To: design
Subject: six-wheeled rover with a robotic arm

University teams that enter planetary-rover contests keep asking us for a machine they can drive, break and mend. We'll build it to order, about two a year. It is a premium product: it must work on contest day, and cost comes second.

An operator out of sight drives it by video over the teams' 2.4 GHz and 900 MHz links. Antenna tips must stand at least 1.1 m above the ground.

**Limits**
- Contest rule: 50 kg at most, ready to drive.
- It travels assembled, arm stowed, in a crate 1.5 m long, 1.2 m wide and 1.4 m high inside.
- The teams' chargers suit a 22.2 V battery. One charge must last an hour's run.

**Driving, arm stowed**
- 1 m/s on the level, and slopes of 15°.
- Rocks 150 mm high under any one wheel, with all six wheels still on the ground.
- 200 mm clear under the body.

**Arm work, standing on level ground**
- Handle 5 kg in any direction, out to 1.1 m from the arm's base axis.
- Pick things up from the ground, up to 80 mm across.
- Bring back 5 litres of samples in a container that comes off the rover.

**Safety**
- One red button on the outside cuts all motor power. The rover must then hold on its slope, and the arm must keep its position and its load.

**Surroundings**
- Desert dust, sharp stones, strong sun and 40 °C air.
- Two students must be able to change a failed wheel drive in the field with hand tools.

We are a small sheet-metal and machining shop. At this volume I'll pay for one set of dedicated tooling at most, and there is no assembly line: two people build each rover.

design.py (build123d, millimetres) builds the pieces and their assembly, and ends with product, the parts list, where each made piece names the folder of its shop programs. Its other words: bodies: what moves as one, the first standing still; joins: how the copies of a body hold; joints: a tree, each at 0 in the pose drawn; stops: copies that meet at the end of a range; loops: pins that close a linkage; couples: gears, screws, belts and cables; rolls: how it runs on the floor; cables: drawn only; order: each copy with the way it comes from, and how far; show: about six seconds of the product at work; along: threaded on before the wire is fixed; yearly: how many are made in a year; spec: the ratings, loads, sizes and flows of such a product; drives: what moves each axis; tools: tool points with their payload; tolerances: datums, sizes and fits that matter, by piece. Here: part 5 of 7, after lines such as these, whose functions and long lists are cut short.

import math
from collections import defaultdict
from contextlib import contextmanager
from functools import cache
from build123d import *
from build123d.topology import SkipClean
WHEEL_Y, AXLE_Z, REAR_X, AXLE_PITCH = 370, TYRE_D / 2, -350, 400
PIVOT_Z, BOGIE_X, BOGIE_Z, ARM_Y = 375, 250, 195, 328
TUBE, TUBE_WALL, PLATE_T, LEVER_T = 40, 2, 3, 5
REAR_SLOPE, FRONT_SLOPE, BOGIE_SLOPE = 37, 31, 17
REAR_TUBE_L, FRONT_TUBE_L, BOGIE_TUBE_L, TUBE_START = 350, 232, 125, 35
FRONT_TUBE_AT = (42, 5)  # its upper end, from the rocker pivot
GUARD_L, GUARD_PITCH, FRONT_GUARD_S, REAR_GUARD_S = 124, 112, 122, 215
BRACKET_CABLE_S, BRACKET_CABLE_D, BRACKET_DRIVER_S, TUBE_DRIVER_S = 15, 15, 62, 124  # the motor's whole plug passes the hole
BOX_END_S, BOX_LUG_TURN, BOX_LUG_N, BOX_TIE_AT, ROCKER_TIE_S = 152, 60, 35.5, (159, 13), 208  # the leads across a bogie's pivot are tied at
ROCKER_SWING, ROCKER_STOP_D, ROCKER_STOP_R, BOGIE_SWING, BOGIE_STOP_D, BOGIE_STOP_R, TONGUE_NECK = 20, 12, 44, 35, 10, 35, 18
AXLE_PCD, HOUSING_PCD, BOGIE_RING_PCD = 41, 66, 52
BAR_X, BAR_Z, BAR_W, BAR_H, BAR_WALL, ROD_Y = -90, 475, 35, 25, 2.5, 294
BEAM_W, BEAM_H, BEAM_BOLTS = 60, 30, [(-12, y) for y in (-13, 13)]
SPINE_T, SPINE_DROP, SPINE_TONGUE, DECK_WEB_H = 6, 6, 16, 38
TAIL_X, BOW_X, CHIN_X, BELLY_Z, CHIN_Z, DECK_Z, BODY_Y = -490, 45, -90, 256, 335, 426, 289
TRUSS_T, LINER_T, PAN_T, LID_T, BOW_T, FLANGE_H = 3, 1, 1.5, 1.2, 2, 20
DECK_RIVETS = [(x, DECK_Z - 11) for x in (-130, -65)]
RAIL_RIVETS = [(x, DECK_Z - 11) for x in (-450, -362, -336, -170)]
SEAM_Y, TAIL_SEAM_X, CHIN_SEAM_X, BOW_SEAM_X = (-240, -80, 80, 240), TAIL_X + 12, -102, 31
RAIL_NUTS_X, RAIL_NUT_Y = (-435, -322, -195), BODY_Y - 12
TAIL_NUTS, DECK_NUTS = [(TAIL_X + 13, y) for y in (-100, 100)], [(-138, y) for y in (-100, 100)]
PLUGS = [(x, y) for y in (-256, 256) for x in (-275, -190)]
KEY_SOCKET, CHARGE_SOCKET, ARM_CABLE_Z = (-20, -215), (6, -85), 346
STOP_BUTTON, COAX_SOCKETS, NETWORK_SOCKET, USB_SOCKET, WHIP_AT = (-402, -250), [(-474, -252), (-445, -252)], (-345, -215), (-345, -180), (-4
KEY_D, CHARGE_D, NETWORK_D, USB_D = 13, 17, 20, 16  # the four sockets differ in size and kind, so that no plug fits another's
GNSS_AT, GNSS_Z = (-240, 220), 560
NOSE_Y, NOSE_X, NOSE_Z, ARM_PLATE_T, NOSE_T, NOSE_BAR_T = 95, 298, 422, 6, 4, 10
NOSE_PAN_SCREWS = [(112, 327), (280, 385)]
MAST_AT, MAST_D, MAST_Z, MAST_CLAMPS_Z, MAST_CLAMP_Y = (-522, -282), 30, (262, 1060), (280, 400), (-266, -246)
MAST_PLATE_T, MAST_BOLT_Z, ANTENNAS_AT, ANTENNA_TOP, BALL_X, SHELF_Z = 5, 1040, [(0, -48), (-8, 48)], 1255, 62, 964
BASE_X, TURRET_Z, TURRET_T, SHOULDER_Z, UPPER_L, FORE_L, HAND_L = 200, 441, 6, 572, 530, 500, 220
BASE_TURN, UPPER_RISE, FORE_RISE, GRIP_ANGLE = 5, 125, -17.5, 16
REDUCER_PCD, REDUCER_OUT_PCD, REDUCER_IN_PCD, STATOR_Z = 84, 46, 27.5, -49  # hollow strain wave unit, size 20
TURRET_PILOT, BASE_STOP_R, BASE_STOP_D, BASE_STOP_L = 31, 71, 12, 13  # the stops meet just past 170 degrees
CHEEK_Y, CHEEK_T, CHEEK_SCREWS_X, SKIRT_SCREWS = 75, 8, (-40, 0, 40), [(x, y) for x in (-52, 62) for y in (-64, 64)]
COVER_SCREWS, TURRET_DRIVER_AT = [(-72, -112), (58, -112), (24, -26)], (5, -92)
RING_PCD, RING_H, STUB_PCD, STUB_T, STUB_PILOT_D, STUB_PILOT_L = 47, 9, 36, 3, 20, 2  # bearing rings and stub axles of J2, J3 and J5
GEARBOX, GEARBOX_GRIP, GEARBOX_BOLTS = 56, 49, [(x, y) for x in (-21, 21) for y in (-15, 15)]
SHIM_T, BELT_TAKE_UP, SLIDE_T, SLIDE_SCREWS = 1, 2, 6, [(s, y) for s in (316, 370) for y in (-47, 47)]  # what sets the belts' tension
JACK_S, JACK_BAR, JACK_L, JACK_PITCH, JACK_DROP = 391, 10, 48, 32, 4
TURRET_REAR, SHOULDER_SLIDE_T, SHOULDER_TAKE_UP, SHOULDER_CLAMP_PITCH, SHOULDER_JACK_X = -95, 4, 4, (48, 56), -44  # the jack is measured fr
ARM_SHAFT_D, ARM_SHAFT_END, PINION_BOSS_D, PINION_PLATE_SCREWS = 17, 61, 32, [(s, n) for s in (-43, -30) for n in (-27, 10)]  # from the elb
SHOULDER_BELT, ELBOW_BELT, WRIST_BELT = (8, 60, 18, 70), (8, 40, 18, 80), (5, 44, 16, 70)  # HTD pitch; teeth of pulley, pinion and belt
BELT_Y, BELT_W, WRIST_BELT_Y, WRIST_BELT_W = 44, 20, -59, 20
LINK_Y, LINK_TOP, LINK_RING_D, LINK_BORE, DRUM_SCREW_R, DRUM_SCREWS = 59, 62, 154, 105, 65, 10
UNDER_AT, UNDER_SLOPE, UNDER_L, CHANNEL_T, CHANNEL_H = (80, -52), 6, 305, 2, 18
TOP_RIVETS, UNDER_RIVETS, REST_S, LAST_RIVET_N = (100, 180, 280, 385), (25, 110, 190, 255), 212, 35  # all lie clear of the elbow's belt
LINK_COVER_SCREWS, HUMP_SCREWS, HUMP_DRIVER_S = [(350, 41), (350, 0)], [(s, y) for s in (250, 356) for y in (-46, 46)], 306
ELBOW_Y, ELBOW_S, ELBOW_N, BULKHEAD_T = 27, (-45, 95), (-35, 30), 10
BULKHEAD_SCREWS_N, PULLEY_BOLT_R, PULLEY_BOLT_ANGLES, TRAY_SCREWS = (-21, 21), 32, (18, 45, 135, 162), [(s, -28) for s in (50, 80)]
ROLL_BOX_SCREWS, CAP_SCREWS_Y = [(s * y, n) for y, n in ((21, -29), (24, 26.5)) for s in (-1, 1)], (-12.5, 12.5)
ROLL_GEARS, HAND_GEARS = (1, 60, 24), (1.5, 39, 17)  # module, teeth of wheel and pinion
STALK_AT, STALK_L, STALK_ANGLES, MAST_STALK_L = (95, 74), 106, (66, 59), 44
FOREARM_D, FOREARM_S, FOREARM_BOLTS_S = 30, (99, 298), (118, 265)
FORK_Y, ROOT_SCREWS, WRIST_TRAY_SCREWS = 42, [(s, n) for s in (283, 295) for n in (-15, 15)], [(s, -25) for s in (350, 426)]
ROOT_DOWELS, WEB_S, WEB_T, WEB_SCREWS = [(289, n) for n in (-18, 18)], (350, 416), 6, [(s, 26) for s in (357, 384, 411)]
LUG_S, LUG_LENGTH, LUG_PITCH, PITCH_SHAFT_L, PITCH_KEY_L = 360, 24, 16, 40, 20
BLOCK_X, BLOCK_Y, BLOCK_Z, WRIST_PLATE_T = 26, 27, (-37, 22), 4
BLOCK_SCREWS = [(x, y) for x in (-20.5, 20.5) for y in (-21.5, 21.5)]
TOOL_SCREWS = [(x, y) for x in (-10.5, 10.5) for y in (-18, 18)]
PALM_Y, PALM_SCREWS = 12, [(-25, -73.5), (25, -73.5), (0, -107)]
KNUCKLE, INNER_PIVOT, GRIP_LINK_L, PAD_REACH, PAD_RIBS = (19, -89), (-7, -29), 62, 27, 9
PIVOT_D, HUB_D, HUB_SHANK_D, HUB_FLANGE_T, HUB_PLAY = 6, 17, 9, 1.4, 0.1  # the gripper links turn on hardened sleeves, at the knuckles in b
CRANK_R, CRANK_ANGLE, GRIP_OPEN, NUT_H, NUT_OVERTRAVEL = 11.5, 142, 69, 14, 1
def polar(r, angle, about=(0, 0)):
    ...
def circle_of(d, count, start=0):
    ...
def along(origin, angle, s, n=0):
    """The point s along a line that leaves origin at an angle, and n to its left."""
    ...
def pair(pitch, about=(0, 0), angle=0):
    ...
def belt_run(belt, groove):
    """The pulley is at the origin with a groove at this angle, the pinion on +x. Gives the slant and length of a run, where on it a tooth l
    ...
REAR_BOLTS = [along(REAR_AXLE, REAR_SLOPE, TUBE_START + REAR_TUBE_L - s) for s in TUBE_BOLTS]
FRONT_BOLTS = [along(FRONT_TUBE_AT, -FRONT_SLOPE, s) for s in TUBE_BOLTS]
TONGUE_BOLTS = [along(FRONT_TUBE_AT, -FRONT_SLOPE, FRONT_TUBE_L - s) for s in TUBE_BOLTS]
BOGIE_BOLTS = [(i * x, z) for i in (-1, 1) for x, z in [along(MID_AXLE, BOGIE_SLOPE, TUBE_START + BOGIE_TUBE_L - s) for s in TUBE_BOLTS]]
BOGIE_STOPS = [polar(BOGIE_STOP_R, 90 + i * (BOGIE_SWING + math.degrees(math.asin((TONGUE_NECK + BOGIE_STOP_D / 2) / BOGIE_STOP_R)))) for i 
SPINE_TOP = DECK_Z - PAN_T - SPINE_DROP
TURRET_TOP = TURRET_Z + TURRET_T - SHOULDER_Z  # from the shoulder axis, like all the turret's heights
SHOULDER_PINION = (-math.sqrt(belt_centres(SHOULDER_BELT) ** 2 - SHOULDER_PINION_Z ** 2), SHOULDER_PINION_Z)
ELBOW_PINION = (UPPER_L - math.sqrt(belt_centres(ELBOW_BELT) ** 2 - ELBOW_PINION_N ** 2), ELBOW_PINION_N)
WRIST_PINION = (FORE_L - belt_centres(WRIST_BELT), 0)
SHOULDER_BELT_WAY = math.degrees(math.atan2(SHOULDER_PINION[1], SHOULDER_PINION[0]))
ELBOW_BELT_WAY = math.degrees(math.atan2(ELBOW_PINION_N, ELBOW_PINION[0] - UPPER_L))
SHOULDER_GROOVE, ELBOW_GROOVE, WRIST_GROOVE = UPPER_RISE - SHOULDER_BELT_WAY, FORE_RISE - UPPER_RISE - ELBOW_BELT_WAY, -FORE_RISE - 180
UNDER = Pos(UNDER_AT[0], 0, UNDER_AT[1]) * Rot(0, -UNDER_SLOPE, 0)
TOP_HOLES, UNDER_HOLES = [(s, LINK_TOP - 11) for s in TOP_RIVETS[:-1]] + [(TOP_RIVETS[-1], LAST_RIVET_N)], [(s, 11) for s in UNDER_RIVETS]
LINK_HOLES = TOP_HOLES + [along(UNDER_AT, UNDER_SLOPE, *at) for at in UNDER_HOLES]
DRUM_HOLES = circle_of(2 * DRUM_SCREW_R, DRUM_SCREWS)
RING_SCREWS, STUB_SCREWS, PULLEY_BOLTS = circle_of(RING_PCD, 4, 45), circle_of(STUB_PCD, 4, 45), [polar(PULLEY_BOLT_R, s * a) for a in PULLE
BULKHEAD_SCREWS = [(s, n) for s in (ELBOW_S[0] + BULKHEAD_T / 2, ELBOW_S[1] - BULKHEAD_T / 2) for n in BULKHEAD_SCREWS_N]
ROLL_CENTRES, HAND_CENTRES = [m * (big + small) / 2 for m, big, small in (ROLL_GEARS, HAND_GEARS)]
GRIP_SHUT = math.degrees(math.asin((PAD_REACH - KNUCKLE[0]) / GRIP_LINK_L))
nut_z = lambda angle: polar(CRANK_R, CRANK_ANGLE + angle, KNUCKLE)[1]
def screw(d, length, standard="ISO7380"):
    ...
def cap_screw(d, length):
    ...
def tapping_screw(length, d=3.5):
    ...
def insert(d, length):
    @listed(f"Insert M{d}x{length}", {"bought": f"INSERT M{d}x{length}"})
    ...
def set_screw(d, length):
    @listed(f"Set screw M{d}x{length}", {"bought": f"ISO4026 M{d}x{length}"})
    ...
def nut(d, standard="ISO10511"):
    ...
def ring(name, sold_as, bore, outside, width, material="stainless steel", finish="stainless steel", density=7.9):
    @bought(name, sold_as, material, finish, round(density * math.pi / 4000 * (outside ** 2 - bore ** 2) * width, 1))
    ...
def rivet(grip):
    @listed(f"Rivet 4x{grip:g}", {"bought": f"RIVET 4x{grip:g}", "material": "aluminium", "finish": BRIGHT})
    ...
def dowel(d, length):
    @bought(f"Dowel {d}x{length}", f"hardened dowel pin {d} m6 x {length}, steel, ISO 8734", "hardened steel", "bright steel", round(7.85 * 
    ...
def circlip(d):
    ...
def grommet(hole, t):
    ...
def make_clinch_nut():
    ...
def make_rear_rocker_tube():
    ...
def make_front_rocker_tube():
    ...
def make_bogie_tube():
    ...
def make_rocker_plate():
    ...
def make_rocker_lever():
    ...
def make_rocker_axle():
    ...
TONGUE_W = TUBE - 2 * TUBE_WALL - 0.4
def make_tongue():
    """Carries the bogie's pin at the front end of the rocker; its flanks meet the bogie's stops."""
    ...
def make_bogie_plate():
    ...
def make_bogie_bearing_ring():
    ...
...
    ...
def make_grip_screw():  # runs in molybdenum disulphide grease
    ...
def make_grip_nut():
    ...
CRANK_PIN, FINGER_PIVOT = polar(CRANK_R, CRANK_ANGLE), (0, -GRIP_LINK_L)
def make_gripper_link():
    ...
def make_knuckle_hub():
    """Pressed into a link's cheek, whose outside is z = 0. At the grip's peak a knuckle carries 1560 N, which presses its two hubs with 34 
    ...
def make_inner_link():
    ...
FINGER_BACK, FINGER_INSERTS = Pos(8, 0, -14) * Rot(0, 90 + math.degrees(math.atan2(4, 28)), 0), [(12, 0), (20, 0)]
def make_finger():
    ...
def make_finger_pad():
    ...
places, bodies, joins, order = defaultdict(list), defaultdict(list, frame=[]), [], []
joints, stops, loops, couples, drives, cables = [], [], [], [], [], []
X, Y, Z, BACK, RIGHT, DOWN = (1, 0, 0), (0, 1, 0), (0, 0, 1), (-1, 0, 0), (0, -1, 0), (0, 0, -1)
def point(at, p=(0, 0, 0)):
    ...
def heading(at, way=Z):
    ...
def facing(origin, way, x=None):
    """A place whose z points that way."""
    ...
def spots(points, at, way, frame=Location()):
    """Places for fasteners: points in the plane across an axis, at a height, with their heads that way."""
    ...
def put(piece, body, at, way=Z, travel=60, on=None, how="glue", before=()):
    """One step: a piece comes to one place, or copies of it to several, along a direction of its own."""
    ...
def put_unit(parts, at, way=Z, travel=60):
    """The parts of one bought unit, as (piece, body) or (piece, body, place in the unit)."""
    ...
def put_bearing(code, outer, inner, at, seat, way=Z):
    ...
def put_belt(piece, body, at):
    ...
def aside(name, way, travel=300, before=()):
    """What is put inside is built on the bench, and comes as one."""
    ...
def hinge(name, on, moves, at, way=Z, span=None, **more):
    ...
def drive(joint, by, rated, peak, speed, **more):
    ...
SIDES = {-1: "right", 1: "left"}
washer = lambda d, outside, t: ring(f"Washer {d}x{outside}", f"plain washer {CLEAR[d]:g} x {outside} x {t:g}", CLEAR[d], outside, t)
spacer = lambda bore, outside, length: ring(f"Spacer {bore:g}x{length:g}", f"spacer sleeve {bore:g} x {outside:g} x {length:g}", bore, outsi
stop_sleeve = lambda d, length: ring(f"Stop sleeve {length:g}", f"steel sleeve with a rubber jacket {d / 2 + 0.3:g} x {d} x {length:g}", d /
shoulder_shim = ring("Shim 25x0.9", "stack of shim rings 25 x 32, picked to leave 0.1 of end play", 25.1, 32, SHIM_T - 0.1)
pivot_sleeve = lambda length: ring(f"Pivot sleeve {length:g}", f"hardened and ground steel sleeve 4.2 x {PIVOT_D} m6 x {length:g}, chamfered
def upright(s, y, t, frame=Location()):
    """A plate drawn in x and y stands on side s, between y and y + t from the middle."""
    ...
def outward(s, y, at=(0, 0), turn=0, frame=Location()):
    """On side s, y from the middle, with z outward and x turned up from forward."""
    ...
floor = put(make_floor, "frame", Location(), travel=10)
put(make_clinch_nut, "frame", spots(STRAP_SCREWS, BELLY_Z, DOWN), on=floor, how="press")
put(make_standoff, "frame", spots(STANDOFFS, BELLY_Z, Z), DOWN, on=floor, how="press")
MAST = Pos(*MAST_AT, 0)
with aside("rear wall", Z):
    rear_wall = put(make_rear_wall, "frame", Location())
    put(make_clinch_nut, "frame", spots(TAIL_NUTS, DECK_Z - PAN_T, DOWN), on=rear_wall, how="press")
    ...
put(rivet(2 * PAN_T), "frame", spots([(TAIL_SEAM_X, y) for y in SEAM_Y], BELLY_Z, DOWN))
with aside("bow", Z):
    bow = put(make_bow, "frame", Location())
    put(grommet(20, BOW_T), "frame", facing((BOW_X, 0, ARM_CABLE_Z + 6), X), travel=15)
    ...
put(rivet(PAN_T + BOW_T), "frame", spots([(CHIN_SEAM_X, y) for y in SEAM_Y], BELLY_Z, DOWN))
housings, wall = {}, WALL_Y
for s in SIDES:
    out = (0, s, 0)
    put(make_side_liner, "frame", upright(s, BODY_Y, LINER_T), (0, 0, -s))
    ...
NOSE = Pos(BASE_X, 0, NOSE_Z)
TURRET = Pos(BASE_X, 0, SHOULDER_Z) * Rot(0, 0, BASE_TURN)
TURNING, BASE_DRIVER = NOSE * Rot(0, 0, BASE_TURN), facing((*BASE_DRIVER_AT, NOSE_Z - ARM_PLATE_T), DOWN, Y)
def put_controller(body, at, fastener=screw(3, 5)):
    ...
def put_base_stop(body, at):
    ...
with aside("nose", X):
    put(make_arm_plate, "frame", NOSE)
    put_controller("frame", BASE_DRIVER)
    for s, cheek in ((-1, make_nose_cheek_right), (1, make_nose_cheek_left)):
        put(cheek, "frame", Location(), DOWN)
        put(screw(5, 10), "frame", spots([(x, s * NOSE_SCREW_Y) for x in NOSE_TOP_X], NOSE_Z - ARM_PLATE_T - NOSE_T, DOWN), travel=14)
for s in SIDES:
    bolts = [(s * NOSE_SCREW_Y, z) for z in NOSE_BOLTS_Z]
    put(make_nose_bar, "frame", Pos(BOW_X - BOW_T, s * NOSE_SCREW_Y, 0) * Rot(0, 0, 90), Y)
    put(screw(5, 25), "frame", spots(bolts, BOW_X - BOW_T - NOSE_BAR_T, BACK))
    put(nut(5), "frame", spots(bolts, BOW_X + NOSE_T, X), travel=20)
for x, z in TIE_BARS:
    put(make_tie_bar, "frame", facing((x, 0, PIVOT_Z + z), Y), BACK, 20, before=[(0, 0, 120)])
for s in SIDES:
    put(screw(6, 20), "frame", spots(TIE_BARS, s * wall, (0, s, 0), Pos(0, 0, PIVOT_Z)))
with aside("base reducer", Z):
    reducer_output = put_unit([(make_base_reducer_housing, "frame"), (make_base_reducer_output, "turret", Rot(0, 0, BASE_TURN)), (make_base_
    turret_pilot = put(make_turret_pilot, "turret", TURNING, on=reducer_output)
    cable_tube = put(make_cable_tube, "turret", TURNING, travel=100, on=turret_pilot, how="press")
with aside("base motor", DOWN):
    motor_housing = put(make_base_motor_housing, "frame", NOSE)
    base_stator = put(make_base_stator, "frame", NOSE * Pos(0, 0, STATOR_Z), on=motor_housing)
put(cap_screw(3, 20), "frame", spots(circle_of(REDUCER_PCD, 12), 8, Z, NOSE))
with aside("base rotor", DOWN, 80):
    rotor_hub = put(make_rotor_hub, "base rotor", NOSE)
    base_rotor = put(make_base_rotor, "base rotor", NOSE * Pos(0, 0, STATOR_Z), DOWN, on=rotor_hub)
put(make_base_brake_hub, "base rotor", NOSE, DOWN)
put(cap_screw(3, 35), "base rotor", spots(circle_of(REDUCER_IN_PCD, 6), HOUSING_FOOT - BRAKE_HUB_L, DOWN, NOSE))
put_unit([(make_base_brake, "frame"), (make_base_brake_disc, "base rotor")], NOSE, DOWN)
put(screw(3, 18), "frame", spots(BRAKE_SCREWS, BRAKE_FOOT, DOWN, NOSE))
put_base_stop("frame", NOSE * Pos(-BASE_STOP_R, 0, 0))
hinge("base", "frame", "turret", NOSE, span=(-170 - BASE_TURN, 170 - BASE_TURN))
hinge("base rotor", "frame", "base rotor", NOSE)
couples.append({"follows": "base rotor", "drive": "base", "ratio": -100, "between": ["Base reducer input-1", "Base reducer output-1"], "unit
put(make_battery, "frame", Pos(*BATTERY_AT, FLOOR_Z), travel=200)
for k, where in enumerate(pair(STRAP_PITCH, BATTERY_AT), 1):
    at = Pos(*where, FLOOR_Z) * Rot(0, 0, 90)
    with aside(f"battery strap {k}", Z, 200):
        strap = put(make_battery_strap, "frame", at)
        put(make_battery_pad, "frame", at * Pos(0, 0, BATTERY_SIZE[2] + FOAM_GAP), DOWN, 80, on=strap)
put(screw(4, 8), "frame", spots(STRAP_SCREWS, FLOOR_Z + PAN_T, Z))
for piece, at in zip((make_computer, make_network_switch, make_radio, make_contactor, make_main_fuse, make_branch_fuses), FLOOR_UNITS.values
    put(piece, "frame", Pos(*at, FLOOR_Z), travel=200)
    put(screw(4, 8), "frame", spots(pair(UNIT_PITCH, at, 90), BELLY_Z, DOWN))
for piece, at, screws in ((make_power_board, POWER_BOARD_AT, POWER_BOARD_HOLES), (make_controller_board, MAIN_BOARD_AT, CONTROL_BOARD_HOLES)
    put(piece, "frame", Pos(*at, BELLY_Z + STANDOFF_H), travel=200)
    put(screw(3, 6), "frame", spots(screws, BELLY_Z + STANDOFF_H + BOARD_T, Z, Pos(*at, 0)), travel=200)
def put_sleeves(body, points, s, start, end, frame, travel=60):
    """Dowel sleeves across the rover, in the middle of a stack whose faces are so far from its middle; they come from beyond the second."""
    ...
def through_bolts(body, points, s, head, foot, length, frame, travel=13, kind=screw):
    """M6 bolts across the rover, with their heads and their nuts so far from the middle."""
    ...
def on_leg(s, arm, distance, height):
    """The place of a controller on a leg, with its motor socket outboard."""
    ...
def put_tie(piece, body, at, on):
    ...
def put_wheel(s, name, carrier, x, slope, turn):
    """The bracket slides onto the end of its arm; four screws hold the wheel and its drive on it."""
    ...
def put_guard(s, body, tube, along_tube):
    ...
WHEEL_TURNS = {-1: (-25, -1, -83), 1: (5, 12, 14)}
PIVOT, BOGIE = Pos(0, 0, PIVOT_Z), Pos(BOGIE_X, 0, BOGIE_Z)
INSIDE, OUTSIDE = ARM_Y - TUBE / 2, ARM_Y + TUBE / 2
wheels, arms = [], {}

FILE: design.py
for s, side in SIDES.items():
    rocker, bogie, out = f"{side} rocker", f"{side} bogie", (0, s, 0)
    tube_at = lambda start, slope: facing((start[0], s * ARM_Y, start[1]), RIGHT if slope < 90 else Y, (math.cos(math.radians(slope)), 0, math.sin(math.radians(slope))))
    rear, front = tube_at(along((REAR_X, AXLE_Z), REAR_SLOPE, TUBE_START), REAR_SLOPE), PIVOT * tube_at(FRONT_TUBE_AT, -FRONT_SLOPE)
    axle, pin = outward(s, ARM_Y, (0, PIVOT_Z)), outward(s, ARM_Y, (BOGIE_X, BOGIE_Z))
    with aside(rocker, out):
        put(make_rocker_axle, rocker, axle)
        lever = put(make_rocker_lever, rocker, upright(s, INSIDE - LEVER_T, LEVER_T, PIVOT), (0, 0, s), 90)
        put(screw(5, 16), rocker, spots(circle_of(AXLE_PCD, 4, 45), -TUBE / 2 - LEVER_T, DOWN, axle))
        put_sleeves(rocker, REAR_BOLTS + FRONT_BOLTS, s, INSIDE - LEVER_T, OUTSIDE + PLATE_T, PIVOT)
        put(make_rear_rocker_tube, rocker, rear, (0, 0, -s), 80)
        front_tube = put(make_front_rocker_tube, rocker, front, (0, 0, -s), 80)
        put(make_rocker_plate, rocker, upright(s, OUTSIDE, PLATE_T, PIVOT), (0, 0, -s))
        put(screw(5, 12), rocker, spots(circle_of(AXLE_PCD, 4, 45), TUBE / 2 + PLATE_T, Z, axle))
        through_bolts(rocker, REAR_BOLTS + FRONT_BOLTS, s, OUTSIDE + PLATE_T, INSIDE - LEVER_T, 55, PIVOT)
        tongue = put(make_tongue, rocker, facing((BOGIE_X, s * ARM_Y, BOGIE_Z), RIGHT), (*polar(1, -FRONT_SLOPE), 0), 80)
        put_sleeves(rocker, TONGUE_BOLTS, s, INSIDE, OUTSIDE, PIVOT)
        through_bolts(rocker, TONGUE_BOLTS, s, OUTSIDE, INSIDE, 50, PIVOT)
        put_guard(s, rocker, rear, REAR_GUARD_S)
        put_guard(s, rocker, front, FRONT_GUARD_S)
    put(washer(8, 30, 2), rocker, axle * Pos(0, 0, -76) * Rot(180, 0, 0))
    put(screw(8, 20), rocker, axle * Pos(0, 0, -78) * Rot(180, 0, 0))
    for k in (-1, 1):
        put(ring("Shim 20x1.2", "shim ring DIN 988 20 x 28 x 1.2", 20.1, 28, 1.2), rocker, pin * Rot(90 - 90 * k, 0, 0) * Pos(0, 0, TONGUE_W / 2), travel=20, on=tongue)
    with aside(bogie, DOWN, 100):  # built on its outer plate, whose sleeves and screws guide the rest
        for k in (1, -1):
            at = pin * Rot(90 - 90 * k, 0, 0) * Pos(0, 0, TUBE / 2 + PLATE_T)
            with aside(f"{bogie} plate {(k + 3) // 2}", heading(at), 80):
                put(make_bogie_plate, bogie, upright(s, OUTSIDE if k > 0 else INSIDE - PLATE_T, PLATE_T, BOGIE))
                with aside(f"{bogie} ring {(k + 3) // 2}", heading(at), 40):
                    bearing_ring_copy = put(make_bogie_bearing_ring, bogie, at)
                    put_bearing("6004", bogie, rocker, at * Pos(0, 0, -4), bearing_ring_copy, DOWN)
                put(screw(3, 10), bogie, spots(circle_of(BOGIE_RING_PCD, 8, 22.5), 7, Z, at))
            if k > 0:
                put_sleeves(bogie, BOGIE_BOLTS, s, OUTSIDE + PLATE_T, INSIDE - PLATE_T, BOGIE)
                put(screw(5, 55), bogie, spots(BOGIE_STOPS, s * (OUTSIDE + PLATE_T), out, BOGIE), travel=70)
                sleeves = put(stop_sleeve(BOGIE_STOP_D, TUBE), bogie, spots(BOGIE_STOPS, s * INSIDE, out, BOGIE), DOWN)
                for x, slope in ((-1, BOGIE_SLOPE), (1, 180 - BOGIE_SLOPE)):
                    tube = tube_at(along((BOGIE_X + x * AXLE_PITCH / 2, AXLE_Z), slope, TUBE_START), slope)
                    put(make_bogie_tube, bogie, tube, (0, 0, -s * x), 80)
        through_bolts(bogie, BOGIE_BOLTS, s, OUTSIDE + PLATE_T, INSIDE - PLATE_T, 55, BOGIE)
        put(nut(5), bogie, spots(BOGIE_STOPS, s * (INSIDE - PLATE_T), (0, -s, 0), BOGIE), travel=15)
    put(make_bogie_pin, rocker, pin, travel=80)
    put(washer(8, 26, 2), rocker, pin * Pos(0, 0, -31) * Rot(180, 0, 0), travel=25)
    put(screw(8, 20), rocker, pin * Pos(0, 0, -33) * Rot(180, 0, 0), travel=25)
    put_controller(bogie, on_leg(s, tube, TUBE_DRIVER_S - TUBE_START, TUBE / 2), tapping_screw(6.5, 2.9))
    hinge(rocker, "frame", rocker, axle, (0, 0, s), (-ROCKER_SWING, ROCKER_SWING), holds_by="load")  # the ground under the wheels sets both
    hinge(bogie, rocker, bogie, pin, (0, 0, s), (-BOGIE_SWING, BOGIE_SWING), holds_by="load")
    stops += [{"joint": rocker, "at": k * ROCKER_SWING, "between": [lever, f"Stop sleeve 15-{(s + 3) // 2}"]} for k in (-1, 1)]
    stops += [{"joint": bogie, "at": k * BOGIE_SWING, "between": [sleeve, tongue]} for k, sleeve in zip((-1, 1), sleeves)]
    for k, name, carrier, slope in ((2, "front", bogie, 180 - BOGIE_SLOPE), (1, "middle", bogie, BOGIE_SLOPE), (0, "rear", rocker, REAR_SLOPE)):
        body, tyre, arms[s, name] = put_wheel(s, name, carrier, REAR_X + k * AXLE_PITCH, slope, WHEEL_TURNS[s][k])
        wheels.append([body, tyre])
    put_tie(make_rocker_tie, rocker, front * Pos(ROCKER_TIE_S, 0, 0) * Rot(0, 90, 0), front_tube)
    arms[s, "rear tube"], arms[s, "front tube"] = rear, front

# The deck, with the differential's axle; it closes the bay once the rockers' screws are tight
BAR = Pos(BAR_X, 0, BAR_Z)
with aside("deck", BACK, 22, [(0, 0, 300)]):
    deck = put(make_deck, "frame", Location())
    put(make_clinch_nut, "frame", spots(DECK_NUTS, DECK_Z - PAN_T, DOWN), on=deck, how="press")
    put(make_pivot_beam, "frame", Pos(0, 0, DECK_Z))
    put(make_bar_axle, "frame", Pos(BAR_X, 0, DECK_Z))
    with aside("deck spine", X, 8, [(0, 0, -80)]):
        spine = put(make_deck_spine, "frame", Pos(0, 0, SPINE_TOP - SPINE_T))
        put(spacer(9, 24, SPINE_DROP), "frame", Pos(BAR_X, 0, SPINE_TOP), on=spine)
        put(spacer(5.5, 12, SPINE_DROP), "frame", spots(BEAM_BOLTS, SPINE_TOP, Z), on=spine)
        put(spacer(5.5, 12, SPINE_DROP - BOW_T), "frame", Pos(BOW_SEAM_X, 0, SPINE_TOP), on=spine)
    put(screw(5, 16), "frame", spots(BEAM_BOLTS, DECK_Z + 3, Z))
    put(screw(8, 25), "frame", facing((BAR_X, 0, SPINE_TOP - SPINE_T), DOWN))
    for piece, d, at in ((make_key_socket, KEY_D, KEY_SOCKET), (make_charging_socket, CHARGE_D, CHARGE_SOCKET)):
        put(piece, "frame", Pos(*at, DECK_Z))
        put(panel_nut(d), "frame", spots([at], DECK_Z - PAN_T, DOWN))
    put(make_key_plug, "frame", Pos(*KEY_SOCKET, DECK_Z), travel=20)
put(rivet(PAN_T + BOW_T), "frame", spots([(BOW_SEAM_X, y) for y in SEAM_Y], DECK_Z, Z))
put(screw(5, 14), "frame", Pos(BOW_SEAM_X, 0, DECK_Z))
for s in SIDES:
    put(rivet(wall - BODY_Y + PAN_T), "frame", spots(DECK_RIVETS, s * wall, (0, s, 0)))
    with aside(f"{SIDES[s]} rail", Z, 60):
        rail = put(make_top_rail_left if s > 0 else make_top_rail_right, "frame", Pos(0, s * BODY_Y, DECK_Z) * Rot(180, 0, 0))
        put(make_clinch_nut, "frame", spots([(x, s * RAIL_NUT_Y) for x in RAIL_NUTS_X], DECK_Z - 2, DOWN), on=rail, how="press")
    put(rivet(wall - BODY_Y + 2), "frame", spots(RAIL_RIVETS, s * wall, (0, s, 0)))

# The differential
with aside("differential bar", Z):
    bar = put(make_differential_bar, "bar", BAR)
    for way in (Z, DOWN):
        put(make_flanged_bush, "bar", BAR * facing((0, 0, way[2] * BAR_H / 2), way), on=bar, how="press")
put(washer(8, 26, 2), "frame", BAR * Pos(0, 0, BAR_H / 2 + 2.1))
put(screw(8, 20), "frame", BAR * Pos(0, 0, BAR_H / 2 + 4.1))
put(make_bar_cap, "bar", BAR * Pos(0, 0, BAR_H / 2))
put(tapping_screw(9.5), "bar", spots(pair(52, angle=90), BAR_H / 2 + 4, Z, BAR))
hinge("bar", "frame", "bar", BAR)
for s, side in SIDES.items():
    rod, rocker = f"{side} rod", f"{side} rocker"
    at_bar, at_lever = BAR * Pos(0, s * ROD_Y, 0), facing((0, s * ROD_Y, BAR_Z), (0, s, 0), BACK)
    with aside(rod, X, 34, [(0, 0, 80)]):
        put(make_tie_stud, rod, facing((BAR_X / 2 + 22.5, s * ROD_Y, BAR_Z), X))
        for at, holder in ((at_bar, "bar"), (at_lever, rocker)):
            put(nut(8, "ISO4035"), rod, at * facing((ROD_END_L + 4, 0, 0), BACK))
            put_unit([(make_rod_end, rod), (make_rod_end_ball, holder)], at, BACK)
    put(spacer(8.2, 11, 3), rocker, at_lever * Pos(0, 0, 6), BACK, 40)
    for way in (Z, DOWN):
        put(spacer(8.2, 11, 4), "bar", at_bar * facing((0, 0, 6 * way[2]), way), BACK, 40)
    put(screw(8, 35), "bar", at_bar * Pos(0, 0, BAR_H / 2))
    put(nut(8), "bar", at_bar * facing((0, 0, -BAR_H / 2), DOWN), travel=15)
    put(screw(8, 30), rocker, at_lever * Pos(0, 0, 9 + LEVER_T))
    put(nut(8), rocker, at_lever * facing((0, 0, -6), DOWN), travel=20)
    joints.append({"name": rod, "type": "ball", "on": rocker, "moves": rod, "at": point(at_lever), "axis": list(X), "range": [-25, 25]})
    loops.append({"between": [rod, "bar"], "type": "ball", "at": point(at_bar), "axis": list(Z)})

# The lid
LID_Z = DECK_Z + LID_T

with aside("lid", Z, 200):
    put(make_lid, "frame", Pos(0, 0, DECK_Z))
    put(grommet(12, 1.5), "frame", Pos(*GNSS_AT, LID_Z), travel=15)
    for piece in (make_panel_socket, make_plug_body, make_plug_gland):
        put(piece, "frame", [Pos(x, y, LID_Z) * Rot(0, 0, math.copysign(10, y)) for x, y in PLUGS])
    put(make_whip_antenna, "frame", Pos(*WHIP_AT, LID_Z) * Rot(0, 0, 228))
    put(make_network_socket, "frame", Pos(*NETWORK_SOCKET, LID_Z))
    put(make_usb_socket, "frame", Pos(*USB_SOCKET, LID_Z))
    put(make_coax_socket, "frame", spots(COAX_SOCKETS, LID_Z, Z))
    put_unit([(make_stop_button_base, "frame"), (make_stop_button_head, "stop button")], Pos(*STOP_BUTTON, LID_Z))
    for d, where in ((21, PLUGS), (NETWORK_D, [NETWORK_SOCKET]), (USB_D, [USB_SOCKET]), (16, COAX_SOCKETS), (22, [STOP_BUTTON]), (8, [WHIP_AT])):
        put(panel_nut(d), "frame", spots(where, DECK_Z, DOWN))
    with aside("satellite antenna", Z):
        put(make_antenna_post, "frame", Pos(*GNSS_AT, LID_Z))
        put_unit([(make_gnss_antenna_base, "frame"), (make_gnss_antenna_dome, "frame")], Pos(*GNSS_AT, GNSS_Z))
        put(washer(8, 18, 2), "frame", facing((*GNSS_AT, GNSS_Z - 6), DOWN), travel=150)
        put(cap_screw(8, 20), "frame", facing((*GNSS_AT, GNSS_Z - 8), DOWN), travel=150)
    put(tapping_screw(13), "frame", spots([polar(19, a, GNSS_AT) for a in (0, 120, 240)], DECK_Z, DOWN))
put(screw(4, 8), "frame", spots(TAIL_NUTS + DECK_NUTS, LID_Z, Z))
for s in SIDES:
    put(screw(4, 8), "frame", spots([(x, s * RAIL_NUT_Y) for x in RAIL_NUTS_X], LID_Z, Z), travel=15, before=[(0, 60 * s, 0)])
joints.append({"name": "stop button", "type": "slide", "on": "frame", "moves": "stop button", "at": [*STOP_BUTTON, LID_Z], "axis": list(DOWN), "range": [0, 4], "holds_by": ["Stop button head-1", "Stop button base-1"]})
stops.append({"joint": "stop button", "at": 4, "between": ["Stop button head-1", "Stop button base-1"]})


# The mast
def lap_bolt(body, at, length=20):
    put(screw(4, length + 2), body, at * facing((0, -8, 0), RIGHT), travel=30)
    put(nut(4), body, at * facing((0, 8, 0), Y), travel=15)


def put_camera(body, at):
    put_unit([(make_camera, body), (make_camera_window, body)], at, X)
    lap_bolt(body, at)


mast = put(make_mast, "frame", MAST, travel=200)
put(make_mast_plug, "frame", MAST * Pos(0, 0, MAST_Z[0]), DOWN, 25, on=mast, how="press")
for z, clamp in zip(MAST_CLAMPS_Z, mast_clamps):
    lap_bolt("frame", MAST * Pos(-26, 0, z))
    joins.append([clamp, mast, "clamp"])
put(make_mast_head, "frame", MAST, travel=220)
put(cap_screw(4, 50), "frame", MAST * facing((0, -21, MAST_BOLT_Z), RIGHT))
put(nut(4), "frame", MAST * facing((0, 21, MAST_BOLT_Z), Y), travel=15)
for z in HEAD_CLAMP_Z:
    lap_bolt("frame", MAST * Pos(-26, 0, z))
for piece, at in zip((make_video_antenna, make_rod_antenna), ANTENNAS_AT):
    put(piece, "frame", MAST * Pos(*at, 0))
    put(panel_nut(16), "frame", MAST * facing((*at, 990), DOWN), travel=20)
put_unit([(make_ball_camera, "frame"), (make_ball_camera_face, "frame")], MAST * Pos(BALL_X, 0, SHELF_Z), X)
put(screw(4, 12), "frame", spots(BALL_SCREWS, SHELF_Z + 5, Z, MAST), travel=15)
MAST_LINK = MAST * Pos(18, 0, MAST_Z[1] + 12) * Rot(0, -60, 0)
put(make_mast_camera_link, "frame", MAST_LINK, X)
lap_bolt("frame", MAST_LINK)
MAST_CAMERA = MAST_LINK * Pos(MAST_STALK_L, 0, 0) * Rot(0, 75, 0)
put_camera("frame", MAST_CAMERA)

# The turret
UPPER = TURRET * Rot(0, -UPPER_RISE, 0)
FORE = UPPER * Pos(UPPER_L, 0, 0) * Rot(0, UPPER_RISE - FORE_RISE, 0)
HAND = FORE * Pos(FORE_L, 0, 0) * Rot(0, FORE_RISE, 0)
SHOULDER_MOTOR = TURRET * Pos(SHOULDER_PINION[0], 0, SHOULDER_PINION[1])


def put_arm_motor(carrier, body, at, belt, groove, belt_way, sides, way):
    """The gear motor with its pinions, whose grooves take the belt's teeth; at is the motor's place and belt_way the belt's direction there."""
    turn = belt_way + belt_run(belt, groove)[3]
    shaft = at.inverse() * facing(point(at), heading(TURRET, RIGHT), heading(TURRET, X)) * Rot(0, 0, turn)
    names = put_unit([(make_arm_gear_motor, carrier), (make_arm_brake, carrier), (make_arm_gear_motor_shaft, body, shaft)], at, way, 80)
    pinions = []
    for s in sides:
        pinion = at * shaft * Rot(90 + 90 * s, 0, 0)
        pinions.append(put(make_belt_pinion, body, pinion))
        put(set_screw(5, 6), body, pinion * facing((-5.99 - ARM_SHAFT_D / 2, 0, 28.5), BACK), travel=12)
    return [names[0], names[2]], pinions


def put_jack(body, at, reach, length, t):
    """A jack block under a plate of thickness t, with its screw's tip so far behind it."""
    put(make_jack_block, body, at, DOWN, 20)
    put(screw(5, t + 8), body, spots(pair(JACK_PITCH, angle=90), t, Z, at))
    put(nut(4, "ISO4035"), body, at * facing((JACK_BAR / 2, 0, -JACK_DROP), X))
    put(jack_screw(length), body, at * facing((length - reach, 0, -JACK_DROP), X))


def put_bearing_ring(outer, inner, at, reader=False, t=PLATE_T):
    """A ring with its 6805 bearing on the inside of a plate; at lies on that face, with z outward."""
    with aside(f"bearing ring {len(places['Bearing ring']) + 1}", heading(at, DOWN), 20):
        seat = put(make_bearing_ring, outer, at)
        put_bearing("6805", outer, inner, at * Pos(0, 0, -RING_H), seat, DOWN)
    if not reader:
        put(screw(3, 10 if t < 5 else 16), outer, spots(RING_SCREWS, t, Z, at))


def put_encoder(fixed, turning, at, shaft, length):
    """at lies on the face that carries the reader, 2 beyond the shoulder of the shaft's spigot."""
    put(make_encoder_ring, turning, at * Pos(0, 0, -2), travel=20, on=shaft)
    put(make_encoder_reader, fixed, at, travel=20)
    put(screw(3, length), fixed, spots(RING_SCREWS, 3, Z, at), travel=22)


with aside("turret", Z):
    put(make_turret_plate, "turret", TURRET * Pos(0, 0, TURRET_TOP - TURRET_T))
    put_base_stop("turret", TURNING * facing((BASE_STOP_R, 0, REDUCER_OUT_Z), DOWN))
    for s in SIDES:
        with aside(f"{SIDES[s]} cheek", Z, 40):
            put(make_turret_cheek, "turret", upright(s, CHEEK_Y, CHEEK_T, TURRET))
            put_bearing_ring("turret", "upper link", outward(s, CHEEK_Y, frame=TURRET), s < 0, CHEEK_T)
        put(screw(4, 14), "turret", spots([(x, s * (CHEEK_Y + CHEEK_T / 2)) for x in CHEEK_SCREWS_X], TURRET_TOP - TURRET_T, DOWN, TURRET))
    put(make_turret_skirt, "turret", TURRET * Pos(0, 0, TURRET_TOP - TURRET_T), DOWN, 100)
    put(tapping_screw(16), "turret", spots(SKIRT_SCREWS, TURRET_TOP, Z, TURRET), travel=20)
put(cap_screw(4, 12), "turret", spots(circle_of(REDUCER_OUT_PCD, 8, 22.5), TURRET_TOP, Z, TURRET))
put_encoder("frame", "turret", NOSE * facing((0, 0, BRAKE_FOOT), DOWN), cable_tube, 8)
put(make_nose_pan, "frame", Location(), DOWN, 150)
for s in SIDES:
    put(tapping_screw(13), "frame", spots(NOSE_PAN_SCREWS, s * NOSE_Y, (0, s, 0)), travel=20)
nose_panel = put(make_nose_panel, "frame", upright(1, NOSE_Y, 1), DOWN, 20, on="Nose cheek left-1")
put(make_nose_name_plate, "frame", upright(1, NOSE_Y + 1, 1), DOWN, 20, on=nose_panel)
with aside("shoulder motor", Z, 60):
    shoulder_motor, shoulder_pinions = put_arm_motor("turret", "shoulder pinion", SHOULDER_MOTOR, SHOULDER_BELT, SHOULDER_GROOVE, SHOULDER_BELT_WAY, (-1, 1), Z)
    slide = TURRET * Pos(SHOULDER_PINION[0], 0, TURRET_TOP)
    put(make_shoulder_slide, "turret", slide, DOWN)
    put(cap_screw(5, 55), "turret", spots(GEARBOX_BOLTS, SHOULDER_SLIDE_T + GEARBOX_GRIP, Z, slide), travel=70)
    put_jack("turret", slide * Pos(SHOULDER_JACK_X, 0, 0) * Rot(0, 0, 180), TURRET_REAR - SHOULDER_PINION[0] - SHOULDER_JACK_X, 25, SHOULDER_SLIDE_T)

# The upper link closes round the elbow block
ELBOW_MOTOR = UPPER * Pos(ELBOW_PINION[0], 0, ELBOW_PINION[1]) * Rot(0, 180, 0)
ROLL, ELBOW_PULLEY = FORE * facing((0, 0, 0), X), FORE * facing((0, 0, 0), RIGHT)
HUMP_DRIVER, TRAY_DRIVER = UPPER * Pos(HUMP_DRIVER_S, 0, LINK_TOP), FORE * Pos(TRAY_DRIVER_S, 0, TRAY_SEAT)
with aside("upper link", heading(UPPER, X), 200):
    top_truss = put(make_top_truss, "upper link", UPPER)
    put(make_clinch_nut, "upper link", spots(TOP_HOLES, CHANNEL_T - LINK_Y, Y, UPPER), travel=20, on=top_truss, how="press")
    put(grommet(16, CHANNEL_T), "upper link", spots(HUMP_HOLES, LINK_TOP, Z, UPPER), travel=15)
    with aside("elbow motor", heading(UPPER, DOWN), 80):
        elbow_motor, elbow_pinions = put_arm_motor("upper link", "elbow pinion", ELBOW_MOTOR, ELBOW_BELT, ELBOW_GROOVE, UPPER_RISE + ELBOW_BELT_WAY, (-1,), Z)
        slide = LINK_TOP - CHANNEL_T - SLIDE_T
        put(make_motor_slide, "upper link", UPPER * Pos(0, 0, slide))
        put(washer(5, 10, 1), "upper link", spots(ELBOW_MOUNT, slide - GEARBOX_GRIP, DOWN, UPPER))
        put(cap_screw(5, 55), "upper link", spots(ELBOW_MOUNT, slide - GEARBOX_GRIP - 1, DOWN, UPPER), travel=70)
    put(screw(6, 8), "upper link", spots(SLIDE_SCREWS, LINK_TOP, Z, UPPER))
    put_jack("upper link", UPPER * Pos(JACK_S, 0, LINK_TOP - CHANNEL_T), JACK_S - SLIDE_SCREWS[-1][0] + 8, 40, CHANNEL_T)
    with aside("under truss", heading(UPPER * UNDER, DOWN), 60):
        under_truss = put(make_under_truss, "upper link", UPPER * UNDER)
        put(make_clinch_nut, "upper link", spots(UNDER_HOLES, CHANNEL_T - LINK_Y, Y, UPPER * UNDER), travel=20, on=under_truss, how="press")
    with aside("elbow block", heading(UPPER, X), 200):
        rear = FORE * facing((ELBOW_S[0] + BULKHEAD_T, 0, 0), BACK, RIGHT)
        front = FORE * facing((ELBOW_S[1] - BULKHEAD_T, 0, 0), X)
        seat = put(make_rear_bulkhead, "elbow", rear)
        put_bearing("6805", "elbow", "forearm", rear * Pos(0, 0, BULKHEAD_T - 7), seat)
        motor_at = rear * Pos(0, ROLL_CENTRES, 0)
        pinion_turn = Rot(0, 0, 270 + 180 / ROLL_GEARS[2])
        roll_motor = put_unit([(make_roll_motor, "elbow"), (make_roll_motor_shaft, "roll pinion", pinion_turn)], motor_at, DOWN)
        put(screw(3, 14), "elbow", spots(circle_of(ROLL_MOTOR_PCD, 4, 45), BULKHEAD_T, Z, motor_at))
        roll_pinion_at = motor_at * Pos(0, 0, BULKHEAD_T + 3) * pinion_turn
        roll_pinion = put(make_roll_pinion, "roll pinion", roll_pinion_at, on=roll_motor[1])
        seat = put(make_front_bulkhead, "elbow", front)
        put_bearing("6805", "elbow", "forearm", front * Pos(0, 0, BULKHEAD_T - 7), seat)
        elbow_axles = {}
        for s in SIDES:
            at = outward(s, ELBOW_Y + PLATE_T, frame=FORE)
            with aside(f"{SIDES[s]} elbow side", heading(at), 60):
                elbow_side = put(make_elbow_side, "elbow", upright(s, ELBOW_Y, PLATE_T, FORE))
                elbow_axles[s] = put(make_elbow_axle, "elbow", at)
                put(screw(3, 6), "elbow", spots(STUB_SCREWS, STUB_T, Z, at))
                if s < 0:
                    put(screw(4, 20), "elbow", spots(PULLEY_BOLTS, ELBOW_Y, DOWN, ELBOW_PULLEY))
                else:
                    put(make_usb_hub, "elbow", FORE, RIGHT, on=elbow_side)
            put(screw(4, 10), "elbow", spots(BULKHEAD_SCREWS, s * (ELBOW_Y + PLATE_T), (0, s, 0), FORE))
        with aside("elbow tray", heading(FORE, DOWN), 60):
            put(make_elbow_tray, "elbow", FORE)
            put_controller("elbow", TRAY_DRIVER, tapping_screw(9.5, 2.9))
        for s in SIDES:
            put(tapping_screw(9.5, 2.9), "elbow", spots(TRAY_SCREWS, s * (ELBOW_Y + PLATE_T), (0, s, 0), FORE), travel=15)
        with aside("elbow pulley", heading(ELBOW_PULLEY), 60):
            elbow_pulley = put(make_elbow_pulley, "elbow", ELBOW_PULLEY)
            put(spacer(4.1, 8, 10), "elbow", spots(PULLEY_BOLTS, ELBOW_Y + PLATE_T, Z, ELBOW_PULLEY), on=elbow_pulley, how="press")
        put(washer(4, 9, 0.8), "elbow", spots(PULLEY_BOLTS, ELBOW_Y + PLATE_T + 10, Z, ELBOW_PULLEY))
        put(nut(4), "elbow", spots(PULLEY_BOLTS, ELBOW_Y + PLATE_T + 10.8, Z, ELBOW_PULLEY))
        spindle = put(make_roll_spindle, "forearm", ROLL, travel=220)
        gear_at = FORE * facing((ROLL_GEAR_S, 0, 0), BACK)
        roll_gear = put(make_roll_gear, "forearm", gear_at)
        for way in (X, BACK):
            put(screw(4, 8), "forearm", gear_at * facing((16.5 * way[0], 0, GEAR_W + 5), way), travel=15)
        encoder_at = FORE * facing((SPINDLE_END, 0, 0), BACK)
        put(make_encoder_ring, "forearm", encoder_at, on=spindle)
        with aside("roll box", heading(FORE, BACK), 80):
            roll_box = put(make_roll_box, "elbow", FORE)
            put_bearing("608", "elbow", "roll pinion", FORE * facing((PINION_BEARING_S - 7, 0, ROLL_CENTRES), X), roll_box)
            put(make_encoder_reader, "elbow", FORE * facing((SPINDLE_END - 5, 0, 0), X))
            put(tapping_screw(9.5, 2.9), "elbow", spots(RING_SCREWS, SPINDLE_END - 2, X, FORE))
        put(cap_screw(3, 30), "elbow", spots(ROLL_BOX_SCREWS, ELBOW_S[0] - 24, BACK, FORE))
    elbow_belt = put_belt(make_elbow_belt, "upper link", UPPER * facing((UPPER_L, -BELT_Y, 0), RIGHT) * Rot(0, 0, ELBOW_BELT_WAY))
    drums = []
    for s in SIDES:
        out, at = (0, s, 0), outward(s, LINK_Y, (UPPER_L, 0), frame=UPPER)
        with aside(f"{SIDES[s]} link side", heading(UPPER, out), 80):
            put(make_link_side, "upper link", upright(s, LINK_Y, PLATE_T, UPPER))
            put_bearing_ring("upper link", "elbow", at, s > 0)
            if s < 0:
                plate_at = outward(s, LINK_Y, ELBOW_PINION, frame=UPPER)
                with aside("pinion plate", heading(plate_at, DOWN), 20):
                    seat = put(make_pinion_plate, "upper link", plate_at)
                    put(make_clinch_nut, "upper link", spots(PINION_PLATE_SCREWS, -PINION_PLATE_T, DOWN, plate_at), on=seat, how="press")
                    put_bearing("6803", "upper link", "elbow pinion", plate_at * Pos(0, 0, -PINION_PLATE_T), seat, DOWN)
            drums.append(put(make_shoulder_drum, "upper link", outward(s, 0, frame=UPPER), DOWN))
            put(insert(5, 6), "upper link", UPPER * facing((0, s * DRUM_HUB_Y, -19.7), DOWN), travel=120, on=drums[-1], how="press")
            put(shoulder_shim, "upper link", outward(s, DRUM_END, frame=UPPER), on=drums[-1])
            put(tapping_screw(16), "upper link", spots(DRUM_HOLES[2:], s * (LINK_Y + PLATE_T), out, UPPER))
        fixings = spots(LINK_HOLES, s * (LINK_Y + PLATE_T), out, UPPER)
        if s > 0:
            put(rivet(PLATE_T + CHANNEL_T), "upper link", fixings)
        else:
            put(washer(4, 9, 0.8), "upper link", fixings)
            put(screw(4, 8), "upper link", [at * Pos(0, 0, 0.8) for at in fixings])
            put(washer(4, 9, 0.8), "upper link", spots(PINION_PLATE_SCREWS, PLATE_T, Z, plate_at))
            put(screw(4, 8), "upper link", spots(PINION_PLATE_SCREWS, PLATE_T + 0.8, Z, plate_at))
        put(circlip(25), "elbow", at * Pos(0, 0, -2), travel=20, on=elbow_axles[s], how="snap")
        cover = put(make_link_cover_left if s > 0 else make_link_cover_right, "upper link", UPPER * Pos(0, s * (LINK_Y + PLATE_T), 0), out)
        face = LINK_Y + PLATE_T + LINK_COVER_H
        put(tapping_screw(19), "upper link", spots(DRUM_HOLES[:2], s * (face - 3), out, UPPER))
        put(tapping_screw(9.5), "upper link", spots(LINK_COVER_SCREWS, s * (face - 3), out, UPPER))
        put(make_link_name_plate, "upper link", outward(s, face, (290, 19), frame=UPPER), on=cover)
        put(make_link_panel, "upper link", outward(s, face, (162, 14), frame=UPPER), on=cover)
    put_encoder("upper link", "elbow", outward(1, LINK_Y + PLATE_T, (UPPER_L, 0), frame=UPPER), elbow_axles[1], 14)
    put(make_forearm_rest, "upper link", UPPER * UNDER * Pos(REST_S, 0, 0), DOWN)
    put(tapping_screw(13), "upper link", spots(pair(96, (REST_S, 0), 90), -7, DOWN, UPPER * UNDER))
    put_controller("upper link", HUMP_DRIVER, tapping_screw(6.5, 2.9))
    put(make_link_hump, "upper link", UPPER * Pos(0, 0, LINK_TOP))
    put(tapping_screw(9.5), "upper link", spots(HUMP_SCREWS, LINK_TOP + 4, Z, UPPER))
shoulder_belts = [put_belt(make_shoulder_belt, "turret", TURRET * facing((0, s * BELT_Y, 0), RIGHT) * Rot(0, 0, SHOULDER_BELT_WAY)) for s in SIDES]
shoulder_shaft = put(make_shoulder_shaft, "upper link", outward(-1, 0, frame=UPPER), travel=170)
for s in SIDES:
    put(set_screw(5, 8), "upper link", UPPER * facing((0, s * DRUM_HUB_Y, -20.49), DOWN), travel=120)
for where, way in ((SHOULDER_CLAMPS[:2], -60), (SHOULDER_CLAMPS[2:], 170)):  # the jack tensions the belts, and these screws are tightened
    slid_in = [[way * v for v in heading(TURRET, X)]]
    put(washer(5, 9, 1), "turret", spots(where, TURRET_TOP + SHOULDER_SLIDE_T, Z, TURRET), travel=11, before=slid_in)
    put(cap_screw(5, 10), "turret", spots(where, TURRET_TOP + SHOULDER_SLIDE_T + 1, Z, TURRET), travel=11, before=slid_in)
put_encoder("turret", "upper link", outward(-1, CHEEK_Y + CHEEK_T, frame=TURRET), shoulder_shaft, 20)
TURRET_DRIVER = outward(-1, CHEEK_Y + CHEEK_T, TURRET_DRIVER_AT, 180, TURRET)
put_controller("turret", TURRET_DRIVER)
for s, cover in ((-1, make_turret_cover_right), (1, make_turret_cover_left)):
    put(cover, "turret", TURRET * Pos(0, s * (CHEEK_Y + CHEEK_T), 0), (0, s, 0))
    put(screw(3, 18), "turret", spots(COVER_SCREWS, s * (CHEEK_Y + CHEEK_T + 12), (0, s, 0), TURRET))
ELBOW_BEND = FORE_RISE - UPPER_RISE
hinge("shoulder", "turret", "upper link", TURRET, RIGHT, (-UPPER_RISE, 150 - UPPER_RISE))
hinge("shoulder pinion", "turret", "shoulder pinion", SHOULDER_MOTOR, RIGHT)
hinge("elbow", "upper link", "elbow", FORE, RIGHT, (-160 - ELBOW_BEND, 10 - ELBOW_BEND))
hinge("elbow pinion", "upper link", "elbow pinion", ELBOW_MOTOR, RIGHT)
hinge("forearm", "elbow", "forearm", FORE, X, (-185, 185))
hinge("roll pinion", "elbow", "roll pinion", FORE * Pos(0, 0, ROLL_CENTRES), X)
couples += [{"follows": "shoulder pinion", "drive": "shoulder", "between": [pinion, drum], "belt": belt} for pinion, drum, belt in zip(shoulder_pinions, drums, shoulder_belts)]

couples += [{"follows": "elbow pinion", "drive": "elbow", "between": [elbow_pinions[0], elbow_pulley], "belt": elbow_belt},
            {"follows": "roll pinion", "drive": "forearm", "ratio": -ROLL_GEARS[1] / ROLL_GEARS[2], "between": [roll_pinion, roll_gear]}]
drive("shoulder", shoulder_motor, 110, 155, 25, brake=True)
drive("elbow", elbow_motor, 70, 105, 37, brake=True)
drive("forearm", roll_motor, 13, 19, 60, brake=True)

# The elbow's cap and camera stalk, and the forearm
put(make_elbow_cap, "elbow", FORE)
put(screw(4, 12), "elbow", spots([(ELBOW_S[1] - BULKHEAD_T / 2, y) for y in CAP_SCREWS_Y], ELBOW_N[1] + 5, Z, FORE))
stalk = FORE * Pos(STALK_AT[0], 0, STALK_AT[1])
for angle in STALK_ANGLES:
    put(make_stalk_link, "elbow", stalk * Rot(0, -angle, 0), X)
    lap_bolt("elbow", stalk)
    stalk *= Pos(polar(STALK_L, angle)[0], 0, polar(STALK_L, angle)[1])
STALK_CAMERA = stalk * Rot(0, 8, 0)
put_camera("elbow", STALK_CAMERA)
forearm_tube = put(make_forearm_tube, "forearm", ROLL, on=spindle)
for way in (X, BACK):
    put(screw(4, 8), "forearm", ROLL * facing((FOREARM_D / 2 * way[0], 0, FOREARM_BOLTS_S[0]), way), travel=12)
wrist_root = put(make_wrist_root, "forearm", FORE, X, on=forearm_tube)
for s in SIDES:
    put(dowel(4, 16), "forearm", spots(ROOT_DOWELS, s * (FORK_Y - 13), (0, s, 0), FORE), travel=20, on=wrist_root, how="press")
put(screw(4, 45), "forearm", FORE * facing((FOREARM_BOLTS_S[1], -20, 0), RIGHT))
put(nut(4), "forearm", FORE * facing((FOREARM_BOLTS_S[1], 18, 0), Y), travel=15)


# The gripper, on the wrist block
def knuckle(s):
    return HAND * Rot(0, 0, 90 - 90 * s) * Pos(KNUCKLE[0], 0, KNUCKLE[1])


with aside("wrist block", heading(FORE, X), 150):
    block = put(make_wrist_block, "wrist", HAND)
    put_bearing("6806", "wrist", "hand", HAND * Pos(0, 0, BLOCK_Z[0]), block, DOWN)
    put(spacer(30.1, 33, 45), "hand", HAND * Pos(0, 0, BLOCK_Z[0] + 7))
    put_bearing("6806", "wrist", "hand", HAND * Pos(0, 0, BLOCK_Z[1] - 7), block)
    wrist_plate = put(make_wrist_plate, "wrist", HAND * Pos(0, 0, WRIST_PLATE_Z), DOWN)
    put(make_index_switch, "wrist", HAND * Pos(*INDEX_AT, WRIST_PLATE_Z), DOWN, on=wrist_plate)
    put(screw(3, 12), "wrist", spots(BLOCK_SCREWS, WRIST_PLATE_Z, DOWN, HAND))
    motor_at = HAND * facing((HAND_CENTRES, 0, BLOCK_Z[0]), DOWN)
    hand_motor = put_unit([(make_hand_motor, "wrist"), (make_hand_motor_shaft, "hand pinion")], motor_at, DOWN)
    put(screw(3, 8), "wrist", spots(circle_of(HAND_MOTOR_PCD, 4, 45), WRIST_PLATE_T, Z, motor_at))
    hand_pinion_at = motor_at * Pos(0, 0, BLOCK_Z[0] - FLANGE_Z)
    hand_pinion = put(make_hand_pinion, "hand pinion", hand_pinion_at)
    put(set_screw(4, 5), "hand pinion", hand_pinion_at * facing((-7.99, 0, PINION_L - 4), BACK), travel=15)
    with aside("gripper", heading(HAND, DOWN), 120):
        hand_gear = put(make_hand_gear, "hand", HAND)
        grip_at = HAND * facing((0, 0, FLANGE_Z), DOWN)
        grip_motor = put_unit([(make_grip_motor, "hand"), (make_grip_motor_shaft, "grip screw")], grip_at, DOWN)
        put(cap_screw(2, 8), "hand", spots(circle_of(GRIP_MOTOR_PCD, 2, 90), 4, Z, grip_at))
        hand_spindle = put(make_hand_spindle, "hand", HAND, travel=90)
        put(make_index_magnet, "hand", HAND * Pos(*INDEX_AT, FLANGE_Z), on=hand_spindle)
        grip_screw = put(make_grip_screw, "grip screw", HAND, DOWN)
        put(set_screw(3, 3), "grip screw", HAND * facing((4.5, 0, GRIP_KEY_Z), X))
        put_bearing("3006", "hand", "grip screw", HAND * Pos(0, 0, GRIP_BEARING_Z), "Palm-1", DOWN)
        put(nut(6, "ISO4035"), "grip screw", HAND * facing((0, 0, GRIP_BEARING_Z), DOWN))
        with aside("palm", heading(HAND, DOWN), 60):
            put(make_palm, "hand", HAND)
            grip_nut = put(make_grip_nut, "grip nut", HAND * Pos(0, 0, nut_z(GRIP_ANGLE)), Y)
        put(screw(3, 25), "hand", spots(TOOL_SCREWS, TOOL_Z - PALM_FLANGE, DOWN, HAND))
        for s in SIDES:
            put(make_palm_plate, "hand", upright(s, PALM_Y, 2, HAND), (0, 0, -s))
        for s, name in ((1, "front"), (-1, "rear")):
            link, inner, finger = f"{name} link", f"{name} inner link", f"{name} finger"
            link_at, inner_at = knuckle(s) * Rot(0, -GRIP_ANGLE, 0), knuckle(s) * Pos(INNER_PIVOT[0], 0, INNER_PIVOT[1]) * Rot(0, -GRIP_ANGLE, 0)
            finger_at = link_at * Pos(0, 0, -GRIP_LINK_L) * Rot(0, GRIP_ANGLE, 0)
            with aside(link, heading(link_at, X), 60):
                link_copy = put(make_gripper_link, link, link_at)
                for k in (-1, 1):
                    put(make_knuckle_hub, link, outward(k, GRIP_Y + 2, frame=link_at), travel=10, on=link_copy, how="press")
            put(dowel(3, 32), link, link_at * facing((CRANK_PIN[0], -16, CRANK_PIN[1]), Y), on=link_copy, how="press")
            put(make_inner_link, inner, inner_at, DOWN)
            put(dowel(3, 28), "hand", inner_at * facing((0, -14, 0), Y), on="Palm plate-1", how="press")
            with aside(finger, heading(link_at, DOWN), 60):
                finger_copy = put(make_finger, finger, finger_at)
                put(make_finger_pad, finger, finger_at, BACK, on=finger_copy)
                put(insert(3, 4), finger, spots(FINGER_INSERTS, 0, Z, finger_at * FINGER_BACK), travel=10, on=finger_copy, how="press")
            put(dowel(3, 28), finger, finger_at * facing((INNER_PIVOT[0], -14, INNER_PIVOT[1]), Y), on=finger_copy)
            for body, at, half, length, holder in (("hand", link_at, GRIP_Y + 2 + HUB_FLANGE_T + HUB_PLAY, 45, "Palm plate-1"), (link, finger_at, GRIP_Y + 2, 40, link_copy)):
                put(pivot_sleeve(round(2 * half)), body, at * facing((0, -half, 0), Y), on=holder, how="press")  # the screw clamps the sleeve's ends, and can't pinch the joint
                put(screw(4, length), body, at * facing((0, -s * half, 0), (0, -s, 0)))
                put(nut(4), body, at * facing((0, s * half, 0), (0, s, 0)))
            hinge("grip" if s > 0 else link, "hand", link, link_at, RIGHT, (GRIP_SHUT - GRIP_ANGLE, GRIP_OPEN - GRIP_ANGLE) if s > 0 else None)
            hinge(inner, "hand", inner, inner_at, RIGHT)
            hinge(finger, link, finger, finger_at, RIGHT)
            loops += [{"between": [inner, finger], "at": point(inner_at, (0, 0, -GRIP_LINK_L)), "axis": heading(HAND, Y)},
                      {"between": ["grip nut", link], "type": "slot", "at": point(link_at, (CRANK_PIN[0], 0, CRANK_PIN[1])), "axis": heading(HAND, Y), "along": heading(HAND, X)}]
        for s in SIDES:
            put(tapping_screw(9.5, 2.9), "hand", spots(PALM_SCREWS, s * (PALM_Y + 2), (0, s, 0), HAND))
    put(circlip(30), "hand", HAND * Pos(0, 0, BLOCK_Z[1]), on=hand_spindle, how="snap")
    slip_ring_cap = put(make_slip_ring_cap, "wrist", HAND)
    put(screw(3, 8), "wrist", spots(CAP_SCREWS, BLOCK_Z[1] + 4, Z, HAND))
    slip_ring = put_unit([(make_slip_ring, "wrist"), (make_slip_ring_rotor, "hand")], HAND * Pos(0, 0, CAP_TOP))
    joins.append([slip_ring[1], hand_spindle, "glue"])
    put(tapping_screw(9.5, 2.9), "wrist", spots(SLIP_RING_SCREWS, CAP_TOP + 2.5, Z, HAND))
    wrist_axles = {}
    for s, axle in ((-1, make_wrist_drive_axle), (1, make_wrist_axle)):
        at = outward(s, BLOCK_Y, frame=HAND)
        wrist_axles[s] = put(axle, "wrist", at)
        put(screw(3, 8), "wrist", spots(STUB_SCREWS, STUB_T, Z, at))
    put(dowel(3, 10), "wrist", spots(PULLEY_DOWELS, 6 - PULLEY_SEAT, RIGHT, HAND), on=wrist_axles[-1], how="press")

# The fork closes round the wrist block
PITCH_SLIDE, YOKE = [outward(-1, y, WRIST_PINION, frame=FORE) for y in (FORK_Y - SLIDE_T, FORK_Y + PLATE_T)]
PITCH_PINION = PITCH_SLIDE * Rot(0, 0, 180 + belt_run(WRIST_BELT, WRIST_GROOVE)[3])
for s in SIDES:
    out, at = (0, s, 0), outward(s, FORK_Y, (FORE_L, 0), frame=FORE)
    with aside(f"{SIDES[s]} fork plate", heading(FORE, out), 80):
        put(make_fork_plate, "forearm", upright(s, FORK_Y, PLATE_T, FORE))
        put_bearing_ring("forearm", "wrist", at, s > 0)
        if s < 0:
            put(make_jack_lug, "forearm", outward(s, FORK_Y + PLATE_T, (LUG_S, 0), frame=FORE))
            put(screw(3, 10), "forearm", spots(LUG_SCREWS, -FORK_Y, Y, FORE))
    put(tapping_screw(16), "forearm", spots(ROOT_SCREWS, s * (FORK_Y + PLATE_T), out, FORE))
    put(circlip(25), "wrist", at * Pos(0, 0, -2), travel=20, on=wrist_axles[s], how="snap")
fork_web = put(make_fork_web, "forearm", FORE * Pos(0, 0, WEB_SCREWS[0][1] - WEB_T / 2))
for s in SIDES:
    put(screw(3, 8), "forearm", spots(WEB_SCREWS, s * (FORK_Y + PLATE_T), (0, s, 0), FORE))
put_encoder("forearm", "wrist", outward(1, FORK_Y + PLATE_T, (FORE_L, 0), frame=FORE), wrist_axles[1], 14)
